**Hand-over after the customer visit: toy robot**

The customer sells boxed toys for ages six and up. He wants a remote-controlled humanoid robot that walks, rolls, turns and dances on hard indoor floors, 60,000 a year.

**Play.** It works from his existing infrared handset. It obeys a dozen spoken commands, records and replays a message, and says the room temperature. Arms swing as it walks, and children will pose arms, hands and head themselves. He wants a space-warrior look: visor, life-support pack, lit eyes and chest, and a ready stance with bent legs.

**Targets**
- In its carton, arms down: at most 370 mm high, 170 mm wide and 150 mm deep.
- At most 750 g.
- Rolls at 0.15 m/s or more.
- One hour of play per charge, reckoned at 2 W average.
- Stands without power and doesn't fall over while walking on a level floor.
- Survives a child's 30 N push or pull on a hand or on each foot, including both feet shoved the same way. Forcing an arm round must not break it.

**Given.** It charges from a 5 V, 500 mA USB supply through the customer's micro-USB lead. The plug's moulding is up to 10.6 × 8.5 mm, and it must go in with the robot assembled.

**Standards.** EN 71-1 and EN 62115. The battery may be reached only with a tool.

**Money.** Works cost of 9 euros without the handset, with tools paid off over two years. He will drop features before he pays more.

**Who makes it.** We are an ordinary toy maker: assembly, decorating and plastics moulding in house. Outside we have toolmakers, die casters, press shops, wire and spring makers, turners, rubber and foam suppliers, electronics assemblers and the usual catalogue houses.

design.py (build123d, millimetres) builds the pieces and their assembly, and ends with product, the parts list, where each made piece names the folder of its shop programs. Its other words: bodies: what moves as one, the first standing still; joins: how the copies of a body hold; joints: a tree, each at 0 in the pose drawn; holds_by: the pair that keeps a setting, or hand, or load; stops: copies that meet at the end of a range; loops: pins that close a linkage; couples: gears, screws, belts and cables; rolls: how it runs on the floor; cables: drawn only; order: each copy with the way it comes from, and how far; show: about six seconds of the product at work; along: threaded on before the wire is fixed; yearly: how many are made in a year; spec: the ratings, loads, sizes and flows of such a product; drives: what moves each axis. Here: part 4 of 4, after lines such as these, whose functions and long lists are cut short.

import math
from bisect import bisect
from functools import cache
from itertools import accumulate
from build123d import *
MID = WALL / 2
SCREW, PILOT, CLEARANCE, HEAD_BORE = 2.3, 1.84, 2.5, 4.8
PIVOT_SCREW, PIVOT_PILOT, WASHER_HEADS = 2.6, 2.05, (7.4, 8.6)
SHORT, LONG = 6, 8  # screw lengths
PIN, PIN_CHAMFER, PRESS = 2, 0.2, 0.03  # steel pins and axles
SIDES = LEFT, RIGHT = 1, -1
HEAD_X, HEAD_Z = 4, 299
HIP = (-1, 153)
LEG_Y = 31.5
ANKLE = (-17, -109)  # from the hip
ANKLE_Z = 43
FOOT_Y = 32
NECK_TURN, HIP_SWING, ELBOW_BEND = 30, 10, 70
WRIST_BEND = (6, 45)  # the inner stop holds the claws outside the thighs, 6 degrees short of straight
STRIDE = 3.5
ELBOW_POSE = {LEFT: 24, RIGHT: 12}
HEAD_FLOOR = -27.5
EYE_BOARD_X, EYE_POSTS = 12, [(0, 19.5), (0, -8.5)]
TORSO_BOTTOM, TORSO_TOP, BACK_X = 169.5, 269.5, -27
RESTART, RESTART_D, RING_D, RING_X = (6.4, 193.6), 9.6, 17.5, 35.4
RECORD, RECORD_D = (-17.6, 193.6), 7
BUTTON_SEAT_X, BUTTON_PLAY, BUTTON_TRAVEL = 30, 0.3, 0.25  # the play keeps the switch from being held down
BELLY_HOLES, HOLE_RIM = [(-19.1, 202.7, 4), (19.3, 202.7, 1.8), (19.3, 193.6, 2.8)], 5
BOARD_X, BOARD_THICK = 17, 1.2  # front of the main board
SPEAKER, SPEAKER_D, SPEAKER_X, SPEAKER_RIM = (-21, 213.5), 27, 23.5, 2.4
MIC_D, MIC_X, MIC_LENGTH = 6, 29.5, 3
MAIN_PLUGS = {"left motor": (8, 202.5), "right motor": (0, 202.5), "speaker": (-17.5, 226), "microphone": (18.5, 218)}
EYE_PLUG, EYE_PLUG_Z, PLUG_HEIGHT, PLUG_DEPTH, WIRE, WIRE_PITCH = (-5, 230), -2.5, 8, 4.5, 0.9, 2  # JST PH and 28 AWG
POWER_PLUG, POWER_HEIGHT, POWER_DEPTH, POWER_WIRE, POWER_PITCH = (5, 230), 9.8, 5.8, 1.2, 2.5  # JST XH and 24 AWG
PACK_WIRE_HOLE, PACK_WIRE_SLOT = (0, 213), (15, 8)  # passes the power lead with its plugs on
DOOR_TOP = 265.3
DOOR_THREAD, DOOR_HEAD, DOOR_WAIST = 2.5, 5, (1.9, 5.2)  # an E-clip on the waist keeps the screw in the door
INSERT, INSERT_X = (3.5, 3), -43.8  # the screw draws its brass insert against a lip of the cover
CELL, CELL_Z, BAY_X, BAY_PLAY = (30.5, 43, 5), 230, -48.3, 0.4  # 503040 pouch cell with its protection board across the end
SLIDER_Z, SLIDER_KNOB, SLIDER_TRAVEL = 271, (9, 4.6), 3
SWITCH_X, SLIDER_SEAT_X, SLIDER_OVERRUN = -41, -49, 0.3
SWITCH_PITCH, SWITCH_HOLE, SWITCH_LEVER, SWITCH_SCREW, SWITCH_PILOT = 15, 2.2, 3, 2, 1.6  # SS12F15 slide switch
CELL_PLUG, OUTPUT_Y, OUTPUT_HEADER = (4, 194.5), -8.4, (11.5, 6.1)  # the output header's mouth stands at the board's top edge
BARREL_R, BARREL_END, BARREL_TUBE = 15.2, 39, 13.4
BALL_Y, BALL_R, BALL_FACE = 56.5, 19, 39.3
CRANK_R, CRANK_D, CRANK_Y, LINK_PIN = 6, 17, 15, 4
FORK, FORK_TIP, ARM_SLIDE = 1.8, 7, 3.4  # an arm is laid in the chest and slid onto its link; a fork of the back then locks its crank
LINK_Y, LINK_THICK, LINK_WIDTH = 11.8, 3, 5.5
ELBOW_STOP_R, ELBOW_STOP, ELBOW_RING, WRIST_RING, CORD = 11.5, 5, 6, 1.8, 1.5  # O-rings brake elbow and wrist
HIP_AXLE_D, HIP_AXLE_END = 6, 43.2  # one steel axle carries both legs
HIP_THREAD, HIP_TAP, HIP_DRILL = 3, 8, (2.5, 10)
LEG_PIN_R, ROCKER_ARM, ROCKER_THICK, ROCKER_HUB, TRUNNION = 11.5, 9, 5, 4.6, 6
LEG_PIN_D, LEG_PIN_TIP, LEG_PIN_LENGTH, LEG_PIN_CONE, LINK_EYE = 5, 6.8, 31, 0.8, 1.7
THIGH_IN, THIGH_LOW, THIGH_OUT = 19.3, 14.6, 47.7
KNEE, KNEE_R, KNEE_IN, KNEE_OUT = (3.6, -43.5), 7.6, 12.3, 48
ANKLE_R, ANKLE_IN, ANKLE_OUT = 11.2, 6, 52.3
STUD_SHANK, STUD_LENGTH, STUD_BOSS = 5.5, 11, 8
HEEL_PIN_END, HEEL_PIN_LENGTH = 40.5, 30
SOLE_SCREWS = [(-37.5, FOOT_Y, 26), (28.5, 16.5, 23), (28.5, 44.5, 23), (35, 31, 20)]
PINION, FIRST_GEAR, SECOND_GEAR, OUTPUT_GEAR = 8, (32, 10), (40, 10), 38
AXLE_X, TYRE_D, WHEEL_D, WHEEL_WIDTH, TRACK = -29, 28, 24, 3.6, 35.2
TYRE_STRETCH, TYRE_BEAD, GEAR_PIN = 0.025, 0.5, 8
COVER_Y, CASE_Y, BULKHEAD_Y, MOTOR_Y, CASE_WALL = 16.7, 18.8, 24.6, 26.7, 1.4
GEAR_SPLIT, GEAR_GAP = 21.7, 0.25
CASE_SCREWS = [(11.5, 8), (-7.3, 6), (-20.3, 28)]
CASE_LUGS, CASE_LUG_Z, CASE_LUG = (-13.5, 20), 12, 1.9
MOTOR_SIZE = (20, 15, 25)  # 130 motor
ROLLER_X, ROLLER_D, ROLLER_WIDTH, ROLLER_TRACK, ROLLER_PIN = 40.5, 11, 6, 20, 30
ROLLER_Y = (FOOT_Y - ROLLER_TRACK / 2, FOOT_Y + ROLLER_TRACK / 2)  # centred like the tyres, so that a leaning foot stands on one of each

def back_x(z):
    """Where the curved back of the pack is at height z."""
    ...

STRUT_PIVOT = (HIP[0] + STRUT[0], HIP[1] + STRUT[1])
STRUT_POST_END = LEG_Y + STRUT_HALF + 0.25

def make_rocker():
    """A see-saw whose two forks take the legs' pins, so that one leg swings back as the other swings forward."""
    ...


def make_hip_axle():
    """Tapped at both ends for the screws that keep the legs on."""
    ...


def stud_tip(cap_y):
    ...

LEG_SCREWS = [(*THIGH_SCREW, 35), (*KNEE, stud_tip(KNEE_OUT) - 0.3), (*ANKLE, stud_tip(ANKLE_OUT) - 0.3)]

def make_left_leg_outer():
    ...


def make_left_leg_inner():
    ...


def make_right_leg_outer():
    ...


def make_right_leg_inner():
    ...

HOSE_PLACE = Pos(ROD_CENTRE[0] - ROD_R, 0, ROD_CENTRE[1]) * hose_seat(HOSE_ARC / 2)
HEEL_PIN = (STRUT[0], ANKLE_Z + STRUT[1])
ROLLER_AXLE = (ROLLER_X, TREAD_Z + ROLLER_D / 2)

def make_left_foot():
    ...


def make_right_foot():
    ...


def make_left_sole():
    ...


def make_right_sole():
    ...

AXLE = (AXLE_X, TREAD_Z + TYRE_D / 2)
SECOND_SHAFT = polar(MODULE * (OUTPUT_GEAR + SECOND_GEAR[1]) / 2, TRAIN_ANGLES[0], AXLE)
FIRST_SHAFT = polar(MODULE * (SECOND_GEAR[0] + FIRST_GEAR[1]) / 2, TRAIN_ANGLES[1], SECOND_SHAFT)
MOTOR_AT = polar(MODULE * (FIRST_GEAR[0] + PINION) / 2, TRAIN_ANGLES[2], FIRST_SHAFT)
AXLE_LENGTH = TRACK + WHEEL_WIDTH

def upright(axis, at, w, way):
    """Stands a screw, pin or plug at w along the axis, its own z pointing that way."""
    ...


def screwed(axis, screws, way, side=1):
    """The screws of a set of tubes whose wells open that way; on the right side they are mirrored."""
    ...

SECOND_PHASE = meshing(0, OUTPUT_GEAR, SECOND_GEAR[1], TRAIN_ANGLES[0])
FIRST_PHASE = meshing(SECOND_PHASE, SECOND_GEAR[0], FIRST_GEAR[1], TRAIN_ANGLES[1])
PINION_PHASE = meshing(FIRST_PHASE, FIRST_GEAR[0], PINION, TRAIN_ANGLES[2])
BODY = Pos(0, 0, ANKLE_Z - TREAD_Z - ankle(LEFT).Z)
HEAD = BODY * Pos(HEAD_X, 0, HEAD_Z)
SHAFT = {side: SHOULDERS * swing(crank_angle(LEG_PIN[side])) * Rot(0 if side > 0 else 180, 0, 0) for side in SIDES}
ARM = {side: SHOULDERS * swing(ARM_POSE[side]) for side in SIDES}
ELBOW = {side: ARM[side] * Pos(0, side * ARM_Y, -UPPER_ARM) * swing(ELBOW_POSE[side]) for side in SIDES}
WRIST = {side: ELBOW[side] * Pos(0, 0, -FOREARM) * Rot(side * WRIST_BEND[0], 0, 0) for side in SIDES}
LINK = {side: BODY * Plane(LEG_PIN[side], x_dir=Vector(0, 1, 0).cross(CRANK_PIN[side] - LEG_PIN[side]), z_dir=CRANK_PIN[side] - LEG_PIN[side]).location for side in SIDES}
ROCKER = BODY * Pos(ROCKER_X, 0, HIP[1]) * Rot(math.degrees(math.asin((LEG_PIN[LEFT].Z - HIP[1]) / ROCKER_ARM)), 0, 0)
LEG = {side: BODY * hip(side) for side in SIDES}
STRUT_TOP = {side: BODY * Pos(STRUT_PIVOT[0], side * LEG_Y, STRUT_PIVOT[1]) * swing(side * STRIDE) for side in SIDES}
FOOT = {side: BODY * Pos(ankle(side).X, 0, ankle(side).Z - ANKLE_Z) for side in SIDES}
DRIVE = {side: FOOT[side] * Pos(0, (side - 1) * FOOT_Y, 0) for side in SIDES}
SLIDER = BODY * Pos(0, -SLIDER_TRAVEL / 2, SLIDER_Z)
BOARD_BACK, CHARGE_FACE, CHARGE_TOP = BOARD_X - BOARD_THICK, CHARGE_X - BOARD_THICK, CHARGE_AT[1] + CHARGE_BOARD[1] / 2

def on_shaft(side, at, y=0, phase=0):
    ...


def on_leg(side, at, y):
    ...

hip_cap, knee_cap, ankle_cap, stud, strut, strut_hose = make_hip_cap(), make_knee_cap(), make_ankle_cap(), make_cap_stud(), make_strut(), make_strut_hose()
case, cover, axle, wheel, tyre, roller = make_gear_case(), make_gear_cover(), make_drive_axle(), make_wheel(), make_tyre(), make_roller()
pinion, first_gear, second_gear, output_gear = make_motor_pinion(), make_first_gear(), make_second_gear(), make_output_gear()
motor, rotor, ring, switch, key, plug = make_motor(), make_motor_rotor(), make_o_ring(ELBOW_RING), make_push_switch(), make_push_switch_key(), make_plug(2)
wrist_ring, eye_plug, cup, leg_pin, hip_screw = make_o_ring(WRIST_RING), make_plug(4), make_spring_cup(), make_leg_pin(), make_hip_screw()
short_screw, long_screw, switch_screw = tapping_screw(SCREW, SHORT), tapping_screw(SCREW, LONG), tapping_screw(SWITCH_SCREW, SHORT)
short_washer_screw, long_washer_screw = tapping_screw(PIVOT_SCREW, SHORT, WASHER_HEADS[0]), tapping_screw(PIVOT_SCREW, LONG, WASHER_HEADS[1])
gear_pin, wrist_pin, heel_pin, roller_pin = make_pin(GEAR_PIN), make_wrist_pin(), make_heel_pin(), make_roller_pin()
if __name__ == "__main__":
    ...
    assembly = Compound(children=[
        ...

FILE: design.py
        BODY * upright("y", HIP, -HIP_AXLE_END, 1) * make_hip_axle(),  # Hip axle-1
        ROCKER * make_rocker(),  # Rocker-1
        LEG[LEFT] * make_left_leg_outer(),  # Left leg outer-1
        LEG[LEFT] * make_left_leg_inner(),  # Left leg inner-1
        LEG[RIGHT] * make_right_leg_outer(),  # Right leg outer-1
        LEG[RIGHT] * make_right_leg_inner(),  # Right leg inner-1
        *[LEG[side] * place * long_screw for side in SIDES for place in screwed("y", LEG_SCREWS, -1, side)],  # Leg screw
        *[LEG[side] * upright("y", (-LEG_PIN_R, 0), side * LEG_PIN_TIP, side) * leg_pin for side in SIDES],  # Leg pin
        *[BODY * upright("y", HIP, side * HIP_AXLE_END, side) * hip_screw for side in SIDES],  # Hip screw
        *[on_leg(side, (0, 0), THIGH_OUT) * hip_cap for side in SIDES],  # Hip cap
        *[on_leg(side, KNEE, KNEE_OUT) * knee_cap for side in SIDES],  # Knee cap
        *[on_leg(side, ANKLE, ANKLE_OUT) * ankle_cap for side in SIDES],  # Ankle cap
        *[on_leg(side, at, stud_tip(y) + STUD_LENGTH) * stud for side in SIDES for at, y in ((KNEE, KNEE_OUT), (ANKLE, ANKLE_OUT))],  # Cap stud
        *[STRUT_TOP[side] * strut for side in SIDES],  # Strut
        *[STRUT_TOP[side] * HOSE_PLACE * strut_hose for side in SIDES],  # Strut hose
        *[BODY * upright("y", STRUT_PIVOT, side * STRUT_POST_END, side) * short_washer_screw for side in SIDES],  # Strut screw
        FOOT[LEFT] * make_left_foot(),  # Left foot-1
        FOOT[RIGHT] * make_right_foot(),  # Right foot-1
        FOOT[LEFT] * make_left_sole(),  # Left sole-1
        FOOT[RIGHT] * make_right_sole(),  # Right sole-1
        *[FOOT[side] * place * long_screw for side in SIDES for place in screwed("z", SOLE_SCREWS, -1, side)],  # Sole screw
        *[FOOT[side] * upright("y", HEEL_PIN, side * HEEL_PIN_END, -side) * heel_pin for side in SIDES],  # Heel pin
        *[FOOT[side] * upright("y", ROLLER_AXLE, side * (sum(ROLLER_Y) - ROLLER_PIN) / 2, side) * roller_pin for side in SIDES],  # Roller pin
        *[FOOT[side] * Pos(ROLLER_X, side * y, ROLLER_AXLE[1]) * roller for side in SIDES for y in ROLLER_Y],  # Roller
        *[DRIVE[side] * case for side in SIDES],  # Gear case
        *[DRIVE[side] * cover for side in SIDES],  # Gear cover
        *[DRIVE[side] * upright("y", at, COVER_Y, -1) * long_screw for side in SIDES for at in CASE_SCREWS],  # Gear cover screw
        *[DRIVE[side] * Pos(x, FOOT_Y, CASE_LUG_Z + CASE_LUG) * long_screw for side in SIDES for x in CASE_LUGS],  # Gear case screw
        *[DRIVE[side] * upright("y", at, GEAR_SPLIT - GEAR_PIN / 2, 1) * gear_pin for side in SIDES for at in (FIRST_SHAFT, SECOND_SHAFT)],  # Gear pin
        *[on_shaft(side, MOTOR_AT, MOTOR_Y) * motor for side in SIDES],  # Motor
        *[on_shaft(side, MOTOR_AT, MOTOR_Y) * rotor for side in SIDES],  # Motor rotor
        *[on_shaft(side, MOTOR_AT, 0, PINION_PHASE) * pinion for side in SIDES],  # Motor pinion
        *[on_shaft(side, FIRST_SHAFT, 0, FIRST_PHASE) * first_gear for side in SIDES],  # First gear
        *[on_shaft(side, SECOND_SHAFT, 0, SECOND_PHASE) * second_gear for side in SIDES],  # Second gear
        *[on_shaft(side, AXLE) * output_gear for side in SIDES],  # Output gear
        *[DRIVE[side] * upright("y", AXLE, FOOT_Y - AXLE_LENGTH / 2, 1) * axle for side in SIDES],  # Drive axle
        *[on_shaft(side, AXLE, FOOT_Y + way * TRACK / 2) * wheel for side in SIDES for way in (-1, 1)],  # Wheel
        *[on_shaft(side, AXLE, FOOT_Y + way * TRACK / 2) * tyre for side in SIDES for way in (-1, 1)],  # Tyre
    ])


# The product

NAME = {LEFT: "left", RIGHT: "right"}
WHITE, BLACK, SILVER, NATURAL = "#ece8df plastic", "#17181c plastic", "#b4b6ba paint", "#f2f0e6 plastic"
X, Y, Z = Vector(1, 0, 0), Vector(0, 1, 0), Vector(0, 0, 1)


def point(frame, *at):
    return [round(v, 3) for v in (frame * Pos(*at)).position]


def heading(frame, way):
    return [round(v, 5) + 0 for v in (frame * Pos(way)).position - frame.position]


def copies(name, count):
    return [f"{name}-{k + 1}" for k in range(count)]


def of(side, name, each=1):
    """The copies of a shared piece that belong to one side."""
    return copies(name, 2 * each)[:each] if side > 0 else copies(name, 2 * each)[each:]


def one(side, name):
    return of(side, name)[0]


def handed(side, name):
    return f"{NAME[side].title()} {name}-1"


def made(material, finish, *names):
    return {name: {"folder": name.lower().replace(" ", "_"), "material": material, "finish": finish} for name in names}


def pair(*names):
    return [f"{side} {name}" for name in names for side in ("Left", "Right")]


def bought(what, *names, **more):
    return {name: {"bought": what, **more} for name in names}


def metric(male, d, pitch, z0, z1):
    return {"male": male, "d": d, "pitch": pitch, "from": [0, 0, z0], "to": [0, 0, z1]}


def washer_screw(length, washer, *names):
    thread = {"male": True, "d": PIVOT_SCREW, "pitch": -1.17, "from": [0, 0, 0], "to": [0, 0, -length]}
    return bought(f"washer-head self-tapping screw {PIVOT_SCREW} x {length}, head {washer}", *names, material="steel", finish="zinc steel", grams=0.6, threads=[thread])


PIECES = {
    **made("ABS", WHITE, "Chest", "Back", "Restart button", "Record button", "Neck post", "Face shell", "Rear head shell", "Pack base", "Pack cover", "Pack door",
           "Tank strap", *pair("forearm outer", "forearm inner", "leg outer", "leg inner", "foot")),
    **made("ABS", BLACK, "Waist band", "Crown stripe", "Rear band", "Ear cap", "Power slider", "Upper pad", "Lower pad", "Top pad", "Tank", "Hip cap", "Knee cap", "Ankle cap",
           "Strut", *pair("pelvis", "sole")),
    **made("ABS", SILVER, "Shoulder barrel", *pair("upper arm front", "upper arm rear")),
    **made("ABS", "#a9adb5 plastic", "Knuckle plate", "Cap stud"),
    **made("ABS", "#b5c234 plastic", "Button ring"),
    **made("PC", "#101318 plastic", "Visor"),
    **made("PC", "#2b9bd0 plastic", "Chest disc"),
    **made("PC", "#8ccf2a plastic", "Shoulder lens"),
    **made("PVC", BLACK, "Hand", "Thumb", *pair("palm", "tank hose")),
    **made("PVC", "#d2d3d5 plastic", "Strut hose"),
    **made("acetal (POM)", NATURAL, "Shoulder shaft", "Clutch disc", "Spring cup", "Arm link", "Rocker", "Roller", "Wheel", "Gear case", "Gear cover",
           "Motor pinion", "First gear", "Second gear", "Output gear"),
    **made("TPE", "black rubber", "Tyre"),
    **made("spring steel", "steel", "Clutch spring"),
    **made("cold-heading steel C10C", "zinc steel", "Drive axle", "Roller pin", "Heel pin", "Leg pin", "Wrist pin"),
    "Hip axle": {**made("steel C45", "zinc steel", "Hip axle")["Hip axle"],
                 "threads": [metric(False, HIP_THREAD, 0.5, 0, HIP_TAP), metric(False, HIP_THREAD, 0.5, 2 * HIP_AXLE_END, 2 * HIP_AXLE_END - HIP_TAP)]},
    **made("FR4", "green plastic", "Main board", "Eye board", "Charge board"),
    **bought(f"TAPPING {SCREW}x{LONG}", "Torso screw", "Head screw", "Pack base screw", "Pack cover screw", "Waist screw", "Upper arm screw", "Forearm screw",
             "Palm screw", "Pelvis screw", "Leg screw", "Sole screw", "Gear case screw", "Gear cover screw"),
    **bought(f"TAPPING {SCREW}x{SHORT}", "Main board screw", "Ear screw", "Eye board screw", "Charge board screw"),
    **bought(f"TAPPING {SWITCH_SCREW}x{SHORT}", "Switch screw"),
    **washer_screw(SHORT, WASHER_HEADS[0], "Speaker screw", "Strut screw"),
    **washer_screw(LONG, WASHER_HEADS[1], "Clutch screw"),
    **bought(f"washer-head machine screw M{HIP_THREAD} x {SHORT}, head {WASHER_HEADS[1]}, with locking patch", "Hip screw", material="steel", finish="zinc steel", grams=0.9,
             threads=[metric(True, HIP_THREAD, 0.5, 0, -SHORT)]),
    **bought(f"captive pan-head machine screw M{DOOR_THREAD} x {LONG}, waist {DOOR_WAIST[0]}", "Door screw", material="steel", finish="zinc steel", grams=0.5,
             threads=[metric(True, DOOR_THREAD, 0.45, -DOOR_WAIST[1], -LONG)]),
    **bought(f"DIN6799 {DOOR_WAIST[0]}", "Door clip"),
    **bought(f"INSERT M{DOOR_THREAD}x{INSERT[1]}", "Door insert"),
    **bought(f"ISO2338 {PIN}x{GEAR_PIN}", "Gear pin"),
    **bought(f"ORING {ELBOW_RING}x{CORD}", "Elbow ring"),
    **bought(f"ORING {WRIST_RING}x{CORD}", "Wrist ring"),
    **bought("self-adhesive rubber pad 4 x 1.2", "Neck pad", material="rubber", finish="black rubber", grams=0.02),
    **bought("130 DC motor 3.7 V 1.5 W, 9000 rpm, with knurled shaft and suppression capacitor", "Motor", material="steel", finish="zinc steel", grams=11),
    **bought("130 DC motor 3.7 V 1.5 W, 9000 rpm, with knurled shaft and suppression capacitor", "Motor rotor", material="steel", finish="steel", grams=6),
    **bought("lithium polymer cell 503040, 3.7 V 600 mAh, with protection board and thermistor, 43 x 30.5 x 5 overall", "Cell", material="aluminium", finish="aluminium", grams=12),
    **bought("self-adhesive soft polyurethane foam pad 14 x 12 x 5", "Cell pad", material="foam", finish="black rubber", grams=0.1),
    **bought("speaker 27 mm, 8 ohm 0.5 W", "Speaker", material="steel", finish=BLACK, grams=5),
    **bought("electret microphone 6 x 3", "Microphone", material="aluminium", finish="aluminium", grams=0.3),
    **bought("tactile switch 6 x 6 x 5, 12 V 50 mA", "Push switch", "Push switch key", material="PA6", finish=BLACK, grams=0.15),
    **bought("slide switch SS12F15, 50 V 0.5 A", "Slide switch", "Slide switch lever", material="PA6", finish=BLACK, grams=0.5),
    **bought("JST PH header and plug, 2 ways, 2 A", "Two-way plug", material="PA6", finish=NATURAL, grams=0.2),
    **bought("JST XH header and plug, 2 ways, 3 A", "Power plug", material="PA6", finish=NATURAL, grams=0.4),
    **bought("JST XH header and plug, 3 ways, 3 A", "Cell plug", material="PA6", finish=NATURAL, grams=0.6),
    **bought("JST PH header and plug, 4 ways, 2 A", "Eye plug", material="PA6", finish=NATURAL, grams=0.4),
    **bought("JST XH side-entry header and plug, 4 ways, 3 A", "Output plug", material="PA6", finish=NATURAL, grams=0.9),
    **bought("micro-USB B socket 5 V", "USB socket", material="steel", finish="nickel", grams=0.3),
}


def side_bodies(side):
    bodies = {
        "leg": [handed(side, "leg outer"), handed(side, "leg inner"), *of(side, "Leg screw", 3), *of(side, "Cap stud", 2), *[one(side, n) for n in ("Leg pin", "Hip cap", "Knee cap", "Ankle cap")]],
        "strut": [one(side, "Strut"), one(side, "Strut hose")],
        "foot": [handed(side, "foot"), handed(side, "sole"), *of(side, "Sole screw", 4), *of(side, "Gear cover screw", 3), *of(side, "Gear case screw", 2),
                 *of(side, "Gear pin", 2), *[one(side, n) for n in ("Heel pin", "Gear case", "Gear cover", "Motor")]],
        "wheels": [one(side, "Drive axle"), one(side, "Output gear"), *of(side, "Wheel", 2), *of(side, "Tyre", 2)],
        "second gear": of(side, "Second gear"),
        "first gear": of(side, "First gear"),
        "rotor": [one(side, "Motor rotor"), one(side, "Motor pinion")],
        "rollers": [one(side, "Roller pin"), *of(side, "Roller", 2)],
        "link": of(side, "Arm link"),
        "shoulder shaft": [one(side, "Shoulder shaft"), *of(side, "Clutch disc", 2), *[one(side, n) for n in ("Clutch spring", "Spring cup", "Clutch screw")]],
        "upper arm": [handed(side, "upper arm front"), handed(side, "upper arm rear"), one(side, "Shoulder lens"), *of(side, "Upper arm screw", 2)],
        "forearm": [handed(side, "forearm outer"), handed(side, "forearm inner"), one(side, "Elbow ring"), one(side, "Wrist ring"), *of(side, "Forearm screw", 2)],
        "hand": [handed(side, "palm"), *[one(side, n) for n in ("Hand", "Palm screw", "Thumb", "Knuckle plate", "Wrist pin")]],
    }
    return {f"{NAME[side]} {body}": members for body, members in bodies.items()}


def side_joins(side):
    glued = [(one(side, "Upper pad"), "Pack cover-1"), (one(side, "Lower pad"), "Pack cover-1"), (one(side, "Tank"), "Pack door-1"), (handed(side, "tank hose"), "Pack door-1"),
             (one(side, "Thumb"), handed(side, "palm")), (one(side, "Knuckle plate"), one(side, "Hand")), (one(side, "Strut hose"), one(side, "Strut"))]
    pressed = [(one(side, "Wrist pin"), one(side, "Hand")), (one(side, "Leg pin"), handed(side, "leg inner")), (one(side, "Heel pin"), handed(side, "foot")),
               (one(side, "Motor pinion"), one(side, "Motor rotor")), (one(side, "Output gear"), one(side, "Drive axle")),
               *[(roller, one(side, "Roller pin")) for roller in of(side, "Roller", 2)],
               *[(wheel, one(side, "Drive axle")) for wheel in of(side, "Wheel", 2)], *zip(of(side, "Tyre", 2), of(side, "Wheel", 2))]
    others = [[one(side, "Hip cap"), handed(side, "leg outer"), "snap"], [one(side, "Push switch"), "Main board-1", "solder"]]
    return [[*two, "glue"] for two in glued] + [[*two, "press"] for two in pressed] + others


def hinge(name, on, moves, at, axis, **more):
    return {"name": name, "type": "hinge", "on": on, "moves": moves, "at": at, "axis": list(axis), **more}


def from_pose(ends, pose):
    return [round(end - pose, 3) for end in ends]


def hip_range(side):
    return from_pose((-HIP_SWING, HIP_SWING), side * STRIDE)


def elbow_range(side):
    return from_pose((0, ELBOW_BEND), ELBOW_POSE[side])


WRIST_RANGE = from_pose(WRIST_BEND, WRIST_BEND[0])


def side_joints(side):
    s = NAME[side]
    on_foot = lambda name, at: hinge(f"{s} {name}", f"{s} foot", f"{s} {name}", point(DRIVE[side], at[0], FOOT_Y, at[1]), Y)
    return [
        hinge(f"{s} hip", "torso", f"{s} leg", point(LEG[side], 0, side * LEG_Y, 0), -Y, range=hip_range(side), holds_by="load"),
        hinge(f"{s} ankle", f"{s} leg", f"{s} foot", point(FOOT[side], 0, side * LEG_Y, ANKLE_Z), -Y),
        hinge(f"{s} strut", "torso", f"{s} strut", point(STRUT_TOP[side], 0, 0, 0), -Y),
        on_foot("wheels", AXLE), on_foot("second gear", SECOND_SHAFT), on_foot("first gear", FIRST_SHAFT), on_foot("rotor", MOTOR_AT), on_foot("rollers", ROLLER_AXLE),
        hinge(f"{s} link", f"{s} leg", f"{s} link", point(LINK[side], 0, side * (LINK_Y + LINK_THICK / 2), 0), -Y),
        hinge(f"{s} arm swing", "torso", f"{s} shoulder shaft", point(SHAFT[side], 0, BARREL_END - 10, 0), -Y),
        hinge(f"{s} shoulder", f"{s} shoulder shaft", f"{s} upper arm", point(SHAFT[side], 0, BALL_FACE + 1, 0), -Y,
              holds_by=[of(side, "Clutch disc", 2)[1], handed(side, "upper arm front")]),
        hinge(f"{s} elbow", f"{s} upper arm", f"{s} forearm", point(ELBOW[side], 0, 0, 0), -Y, range=elbow_range(side),
              holds_by=[one(side, "Elbow ring"), handed(side, "upper arm front")]),
        hinge(f"{s} wrist", f"{s} forearm", f"{s} hand", point(WRIST[side], 0, 0, 0), heading(WRIST[side], X * side), range=WRIST_RANGE,
              holds_by=[one(side, "Wrist pin"), one(side, "Wrist ring")]),
    ]


def side_stops(side):
    meeting = {"hip": (hip_range(side), [(one(side, "Leg pin"), handed(side, "pelvis"))] * 2),
               "elbow": (elbow_range(side), [(handed(side, "forearm outer"), handed(side, f"upper arm {half}")) for half in ("rear", "front")]),
               "wrist": (WRIST_RANGE, [(one(side, "Hand"), handed(side, "forearm outer")), (handed(side, "palm"), handed(side, "forearm outer"))])}
    return [{"joint": f"{NAME[side]} {joint}", "at": at, "between": list(two)} for joint, (ends, pairs) in meeting.items() for at, two in zip(ends, pairs)]


def side_loops(side):
    s = NAME[side]
    return [{"between": [f"{s} strut", f"{s} foot"], "at": point(FOOT[side], HEEL_PIN[0], side * LEG_Y, HEEL_PIN[1]), "axis": list(Y)},
            {"between": [f"{s} link", f"{s} shoulder shaft"], "at": point(SHAFT[side], CRANK_R, LINK_Y + LINK_THICK / 2, 0), "axis": list(Y)}]


def side_couples(side):
    stages = [("second gear", "wheels", OUTPUT_GEAR / SECOND_GEAR[1], "Second gear", "Output gear"),
              ("first gear", "second gear", SECOND_GEAR[0] / FIRST_GEAR[1], "First gear", "Second gear"),
              ("rotor", "first gear", FIRST_GEAR[0] / PINION, "Motor pinion", "First gear")]
    return [{"follows": f"{NAME[side]} {fast}", "drive": f"{NAME[side]} {slow}", "ratio": -ratio, "between": [one(side, a), one(side, b)]} for fast, slow, ratio, a, b in stages]


def put(names, way=None, travel=40):
    step = {"put": [names] if isinstance(names, str) else names}
    return step if way is None else {**step, "from": list(way), "travel": travel}


def group(name, *steps):
    return {"group": name, "steps": list(steps)}


def leg_steps(side):
    s, out = NAME[side], Y * side
    wheels, tyres, rollers = of(side, "Wheel", 2), of(side, "Tyre", 2), of(side, "Roller", 2)
    return [
        group(f"{s} gearbox", put(one(side, "Gear case")), put(of(side, "Gear pin", 2), -Y), put([one(side, "Motor"), one(side, "Motor rotor")], Y),
              *[put(one(side, name), -Y, 60) for name in ("Motor pinion", "Output gear", "Drive axle", "First gear", "Second gear", "Gear cover")],
              put(of(side, "Gear cover screw", 3), -Y), put(wheels[0], -Y), put(tyres[0], -Y), put(wheels[1], Y), put(tyres[1], Y)),
        group(f"{s} roller set", put(one(side, "Roller pin")), put(rollers[0], -out), put(rollers[1], out)),
        group(f"{s} ribbed strut", put(one(side, "Strut")), put(one(side, "Strut hose"), -X)),
        group(f"{s} leg and foot", put(handed(side, "sole")), put(f"@{s} gearbox", Z), put(of(side, "Gear case screw", 2), Z), put(f"@{s} roller set", Z),
              put(handed(side, "foot"), Z, 60), put(of(side, "Sole screw", 4), -Z), put(f"@{s} ribbed strut", Z), put(one(side, "Heel pin"), -out),
              put(handed(side, "leg outer"), out), put(handed(side, "leg inner"), -out, 60), put([one(side, "Knee cap"), one(side, "Ankle cap")], out),
              put(of(side, "Cap stud", 2), out), put(of(side, "Leg screw", 3), -out, 50), put(one(side, "Leg pin"), -out)),
    ]


def arm_steps(side):
    s, out, discs = NAME[side], Y * side, of(side, "Clutch disc", 2)
    ahead, back, palm_side = heading(ARM[side], X), heading(ARM[side], -X), heading(WRIST[side], -out)
    return [
        group(f"{s} claw", put(one(side, "Hand")), put(one(side, "Knuckle plate"), heading(WRIST[side], out)), put(handed(side, "palm"), palm_side),
              put(one(side, "Palm screw"), palm_side), put(one(side, "Thumb"), palm_side)),
        group(f"{s} arm", put(one(side, "Shoulder barrel")), put(one(side, "Shoulder shaft"), -out, 50), put(discs[0], out), put(discs[1], out),
              *[put(one(side, name), out) for name in ("Clutch spring", "Spring cup", "Clutch screw")],
              put(handed(side, "upper arm rear"), back), put(one(side, "Shoulder lens"), ahead),
              put(handed(side, "upper arm front"), ahead), put(of(side, "Upper arm screw", 2), back), put(handed(side, "forearm outer"), out), put([one(side, "Elbow ring"), one(side, "Wrist ring")], -out, 25),
              put(handed(side, "forearm inner"), -out), put(of(side, "Forearm screw", 2), -out), put(f"@{s} claw", heading(WRIST[side], -Z)),
              put(one(side, "Wrist pin"), heading(WRIST[side], X))),
    ]


ORDER = [
    *leg_steps(LEFT), *leg_steps(RIGHT), *arm_steps(LEFT), *arm_steps(RIGHT),
    group("neck", put("Neck post-1"), put("Neck pad-1", Z)),
    group("eye board", put("Eye board-1"), put("Eye plug-2", -X)),
    group("head", put("Face shell-1"), put("Visor-1", X), put("@eye board", -X), put(copies("Eye board screw", 2), -X), put("@neck", -X),
          put("Rear head shell-1", -X), put(copies("Head screw", 4), -X), put("Crown stripe-1", Z), put("Rear band-1", -X),
          *[put(one(side, name), Y * side) for side in SIDES for name in ("Ear cap", "Ear screw")]),
    group("main board", put("Main board-1"), put(copies("Push switch", 2) + copies("Push switch key", 2), X), put([*copies("Two-way plug", len(MAIN_PLUGS)), "Power plug-1", "Eye plug-1"], -X)),
    group("chest", put("Chest-1"), put(["Chest disc-1", "Waist band-1", "Button ring-1"], X), put(["Restart button-1", "Record button-1", "Speaker-1", "Microphone-1"], -X, 50),
          put(copies("Speaker screw", 2), -X), put("@main board", -X), put(copies("Main board screw", 4), -X)),
    group("charge board", put("Charge board-1"), put(["USB socket-1", "Cell plug-1", "Output plug-1"], -X)),
    group("pack cover", put("Pack cover-1"), put(["Door insert-1", "Power slider-1"], X), put("Top pad-1", Z),
          *[put([one(side, "Upper pad"), one(side, "Lower pad")], Y * side) for side in SIDES]),
    group("pack door", put("Pack door-1"), put([*copies("Tank", 2), "Left tank hose-1", "Right tank hose-1"], -X), put("Tank strap-1", -X),
          put("Door screw-1", -X), put("Door clip-1", Z, 10)),
    put("Left pelvis-1"), put("Hip axle-1", -Y, 60), put("Rocker-1", -Y), put("Right pelvis-1", -Y, 50), put(copies("Pelvis screw", 3), Y),
    *[{"put": of(side, "Arm link"), "path": [[0, 0, 7], heading(LINK[side], Z * 30)]} for side in SIDES],
    *[step for side in SIDES for step in (put(f"@{NAME[side]} leg and foot", Y * side, 60), put([one(side, "Hip screw"), one(side, "Strut screw")], Y * side), put(one(side, "Hip cap"), Y * side))],
    # The chest is screwed to the pelvis and lies face down; arms and head are laid in its notches, and the back locks them
    put("@chest", X, 80), put(copies("Waist screw", 2), -X),
    *[{"put": [f"@{NAME[side]} arm"], "path": [[0, side * ARM_SLIDE, 0], [-100, 0, 0]]} for side in SIDES],
    put("@head", -X, 80), put("Back-1", -X, 60), put(copies("Torso screw", 6), -X, 50),
    put("Pack base-1", -X), put(copies("Pack base screw", 4), -X), put("@charge board", -X), put(["Slide switch-1", "Slide switch lever-1"], -X),
    put(copies("Charge board screw", 2) + copies("Switch screw", 2), -X), put("@pack cover", -X), put(copies("Pack cover screw", 4), -X),
    put("Cell-1", -X), put("Cell pad-1", -X),
    {**put("@pack door", -X), "turn": {"at": point(BODY, back_x(DOOR_TOP), 0, DOOR_TOP), "axis": list(Y), "angle": 35}},
]


def run(body, frame, *points):
    return [(body, (frame * Pos(*at)).position) for at in points]


def lead(colour, d, stations, leaves, arrives):
    """A wire through its stations, which leaves its first terminal and meets its last one squarely."""
    ways = [leaves, *[(c - b).normalized() + (b - a).normalized() for (_, a), (_, b), (_, c) in zip(stations, stations[1:], stations[2:])], arrives]
    return {"d": d, "finish": f"{colour} rubber", "through": [[body, point(Pos(), *at), heading(Pos(), way.normalized())] for (body, at), way in zip(stations, ways)]}


def harness(colours, stations, leaves, arrives, lay, spread=Y * WIRE_PITCH, d=WIRE, pitch=WIRE_PITCH):
    """Wires that lie side by side, fanned out at the plug where they start and at the terminals where they end."""
    wires = []
    for k, colour in enumerate(colours):
        place = k - (len(colours) - 1) / 2
        shifts = [Y * pitch * place, *[lay * place] * (len(stations) - 2), spread * place]
        wires.append(lead(colour, d, [(body, at + shift) for (body, at), shift in zip(stations, shifts)], leaves, arrives))
    return wires


PLUG_TOP, TWIN, TWIN_LAY = BOARD_BACK - PLUG_HEIGHT, ("black", "red"), Vector(0.7, 0.7, 0.7)


def motor_leads(side):
    s, (y, z) = NAME[side], MAIN_PLUGS[f"{NAME[side]} motor"]
    torso = run("torso", BODY, (PLUG_TOP, y, z), (3, (y + side * 9) / 2, z - 5), (3, side * 16, 186), (1, side * 21.5, 176.5), (0, side * 27.5, 174.4), (0, side * LEG_Y, TORSO_BOTTOM + MID))
    leg = run(f"{s} leg", LEG[side], (-HIP[0], side * LEG_Y, 13.5), (5, side * LEG_Y, 7), (10, side * LEG_Y, -4), (10, side * LEG_Y, -28), (9.6, side * LEG_Y, KNEE[1]),
              (5, side * LEG_Y, -62), (-6, side * LEG_Y, -90))
    foot = run(f"{s} foot", DRIVE[side], (6.5, FOOT_Y, ANKLE_Z), (6.5, FOOT_Y + 2, 33), (5, 43, 27), (MOTOR_AT[0], MOTOR_Y + MOTOR_SIZE[2] - 2, MOTOR_AT[1] + MOTOR_SIZE[1] / 2))
    return harness(TWIN, torso + leg + foot, -X, -Z, TWIN_LAY, X * 7)


def power_leads():
    """From the charge board's output plug: one pair to the slide switch, and one through the back to the main board."""
    (plug_y, plug_z), (hole_y, hole_z), x = POWER_PLUG, PACK_WIRE_HOLE, CHARGE_FACE - OUTPUT_HEADER[1] / 2
    start = lambda shift: (x, OUTPUT_Y + shift * POWER_PITCH, CHARGE_TOP + POWER_HEIGHT - 7)
    switch = [start(-1), (x + 1, OUTPUT_Y - 2, 210), (-37, -9, 226), (-33, 0, 250), (-31.5, 1.5, 266.5), (SWITCH_X + 5, 1.5, SLIDER_Z)]
    supply = [start(1), (x + 2, OUTPUT_Y + 4, 209), (BACK_X - 1, hole_y, hole_z), (-16, plug_y / 2, hole_z + 4), (-4, plug_y, plug_z - 2), (BOARD_BACK - POWER_HEIGHT, plug_y, plug_z)]
    return (harness(("black", "white"), run("torso", BODY, *switch), Z, -X, Y * 1.1, Y * 3, pitch=POWER_PITCH)
            + harness(TWIN[::-1], run("torso", BODY, *supply), Z, X, Y * 1.4, Y * -POWER_PITCH, POWER_WIRE, POWER_PITCH))


CELL_END = CELL_Z - CELL[1] / 2

# Supply. USB 5 V, 0.3 A: socket to the charger on the charge board, which charges the cell through its three-way plug (plus, minus, thermistor).
# Cell 3.7 V, 0.6 A in play and 2.3 A at a start: through its protection, a 1.1 A resettable fuse and a 4 A transistor on the charge board to the
# power plug of the main board, by 3 A plugs and 24 AWG wire; it feeds the motor bridges, the amplifier, the lamps and the regulator.
# Logic 3.0 V, 0.1 A: regulator to controller, memory, microphone, thermistor and buttons.
# Each foot motor (0.2 A rolling, 0.4 A rated, 1 A stalled) has a bridge of 4 A MOSFETs, each 0.06 W at a stall; the
# controller reads its shunt and stops a stalled motor. A twin lead lies in the seams of waist and thigh, and runs on through leg and ankle.
# Speaker (bridge amplifier, 0.43 W at most and no DC) and microphone (controller) have twin leads; four wires rise through the neck to the eye
# lamps and the infrared receiver. All leads are fitted with their plugs on.
# The slide switch works that transistor's gate, and so cuts the drives; the restart button stops them through the controller.
CABLES = [
    *motor_leads(LEFT), *motor_leads(RIGHT), *power_leads(),
    *harness(("red", "black", "yellow"), run("torso", BODY, (CHARGE_FACE - POWER_HEIGHT, *CELL_PLUG), (-52, CELL_PLUG[0], 198.5), (BAY_X - CELL[2] / 2, CELL_PLUG[0], CELL_END)),
             -X, Z, Y * POWER_PITCH, Y * POWER_PITCH, POWER_WIRE, POWER_PITCH),
    *harness(TWIN, run("torso", BODY, (PLUG_TOP, *MAIN_PLUGS["speaker"]), (3.5, -21, 224), (5, -27, 219), (12, -30.5, SPEAKER[1] + 1),
                       (SPEAKER_X - SPEAKER_RIM + 0.05, SPEAKER[0] - 10.5, SPEAKER[1])), -X, X, Z * 1.1, Z * 4),
    *harness(TWIN, run("torso", BODY, (PLUG_TOP, *MAIN_PLUGS["microphone"]), (3, 21, 214), (7, 26, 205), (16, 26.5, 197), (21.5, 22, 194),
                       (MIC_X - MIC_LENGTH, *BELLY_HOLES[2][:2])), -X, X, TWIN_LAY, Z * 2),
    *harness(("black", "white", "blue", "red"), run("torso", BODY, (PLUG_TOP, *EYE_PLUG), (2, -4, 235), (HEAD_X, 0, 250), (HEAD_X, 0, 260), (HEAD_X, 0, TORSO_TOP))
             + run("head", HEAD, (0, 0, -21), (-3.5, 0, -8), (EYE_BOARD_X - BOARD_THICK - PLUG_HEIGHT, 0, EYE_PLUG_Z)), -X, X, Vector(0.85, 0.4, 0)),
]

STEP = {"left hip": hip_range(LEFT)[0] + 1}, {"left hip": hip_range(LEFT)[1] - 1}

product = {
    "name": "Walking toy robot",
    "yearly": 60000,
    "pieces": PIECES,
    "bodies": {
        "torso": ["Chest-1", "Back-1"],
        "head": ["Face shell-1", "Rear head shell-1", "Visor-1", "Crown stripe-1", "Rear band-1", "Eye board-1", "Eye plug-2", *copies("Head screw", 4),
                 *copies("Ear cap", 2), *copies("Ear screw", 2), *copies("Eye board screw", 2)],
        "rocker": ["Rocker-1"],
        "restart button": ["Restart button-1", "Push switch key-1"],
        "record button": ["Record button-1", "Push switch key-2"],
        "power slider": ["Power slider-1", "Slide switch lever-1"],
        **side_bodies(LEFT), **side_bodies(RIGHT),
    },
    "joins": [
        ["Visor-1", "Face shell-1", "glue"], ["Crown stripe-1", "Face shell-1", "glue"], ["Rear band-1", "Rear head shell-1", "glue"], ["Chest disc-1", "Chest-1", "glue"],
        ["Waist band-1", "Chest-1", "glue"], ["Button ring-1", "Chest-1", "glue"], ["Tank strap-1", "Pack door-1", "glue"], ["Cell pad-1", "Cell-1", "glue"],
        ["Top pad-1", "Pack cover-1", "glue"], ["Door insert-1", "Pack cover-1", "press"], ["Hip axle-1", "Left pelvis-1", "press"],
        ["Neck pad-1", "Neck post-1", "glue"], ["Microphone-1", "Chest-1", "glue"], ["Eye plug-2", "Eye board-1", "solder"],
        ["USB socket-1", "Charge board-1", "solder"], ["Cell plug-1", "Charge board-1", "solder"], ["Output plug-1", "Charge board-1", "solder"],
        *[[plug, "Main board-1", "solder"] for plug in (*copies("Two-way plug", len(MAIN_PLUGS)), "Power plug-1", "Eye plug-1")],
        *side_joins(LEFT), *side_joins(RIGHT),
    ],

    "joints": [
        hinge("neck", "torso", "head", point(HEAD, 0, 0, HEAD_FLOOR + MID), Z, range=[-NECK_TURN, NECK_TURN], holds_by=["Neck pad-1", "Rear head shell-1"]),
        *side_joints(LEFT), *side_joints(RIGHT),
        hinge("rocker", "torso", "rocker", point(ROCKER, 0, 0, 0), X),
        *[{"name": f"{name} button", "type": "slide", "on": "torso", "moves": f"{name} button", "at": point(BODY, BUTTON_SEAT_X + 1, *at), "axis": list(-X), "range": [-BUTTON_PLAY, BUTTON_TRAVEL]}
          for name, at in (("restart", RESTART), ("record", RECORD))],
        {"name": "power slider", "type": "slide", "on": "torso", "moves": "power slider", "at": point(SLIDER, SLIDER_SEAT_X, 0, 0), "axis": list(Y), "range": [0, SLIDER_TRAVEL],
         "holds_by": ["Slide switch lever-1", "Slide switch-1"]},
    ],
    "stops": [
        {"joint": "neck", "at": NECK_TURN, "between": ["Face shell-1", "Neck post-1"]}, {"joint": "neck", "at": -NECK_TURN, "between": ["Rear head shell-1", "Neck post-1"]},
        *[{"joint": "power slider", "at": at, "between": ["Slide switch lever-1", "Slide switch-1"]} for at in (0, SLIDER_TRAVEL)],
        *[stop for k, name in enumerate(("Restart", "Record"), 1) for stop in (
            {"joint": f"{name.lower()} button", "at": -BUTTON_PLAY, "between": [f"{name} button-1", "Chest-1"]},
            {"joint": f"{name.lower()} button", "at": BUTTON_TRAVEL, "between": [f"Push switch key-{k}", f"Push switch-{k}"]})],
        *side_stops(LEFT), *side_stops(RIGHT),
    ],
    "loops": side_loops(LEFT) + side_loops(RIGHT),
    "couples": [
        # Pins in forks follow a sine, within 1% of this ratio
        {"follows": "rocker", "drive": "left hip", "ratio": -LEG_PIN_R / ROCKER_ARM, "between": ["Rocker-1", "Leg pin-1"]},
        {"follows": "right hip", "drive": "rocker", "ratio": ROCKER_ARM / LEG_PIN_R, "between": ["Leg pin-2", "Rocker-1"]},
        *side_couples(LEFT), *side_couples(RIGHT),
    ],
    "rolls": {"along": list(X), "wheels": [["left wheels", "Tyre-1"], ["left rollers", "Roller-1"], ["right wheels", "Tyre-3"], ["right rollers", "Roller-3"]]},
    # At the axle, through 60.8:1 at 73%: 0.9 mN m from the motor at 0.4 A and 2.7 stalled. The tyres slip at about 0.02 N m, so no clutch is needed.
    "drives": [{"joint": f"{NAME[side]} wheels", "by": [one(side, "Motor"), one(side, "Motor rotor")], "rated": 0.04, "peak": 0.12, "speed": 900} for side in SIDES],
    "cables": CABLES,
    "order": ORDER,
    "show": [
        {"light": True, "move": STEP[1], "seconds": 0.4},
        {"move": {**STEP[0], "roll": 25}, "seconds": 0.8},
        {"move": {**STEP[1], "roll": 50}, "seconds": 0.8},
        {"move": {**STEP[0], "roll": 75}, "seconds": 0.8},
        {"move": {**STEP[1], "roll": 100, "neck": 25}, "seconds": 0.8},
        {"move": {"left hip": -STRIDE, "roll": 160, "left elbow": 35, "right elbow": 45, "left wrist": 35, "right wrist": 35}, "seconds": 1.2},
        {"move": {"left shoulder": 80, "right shoulder": 50, "neck": -25}, "seconds": 1.2},
    ],
    "spec": {"size": [127, 151, 330], "grams": 650, "volts": 3.7, "watts": 2, "run_hours": 1},
}
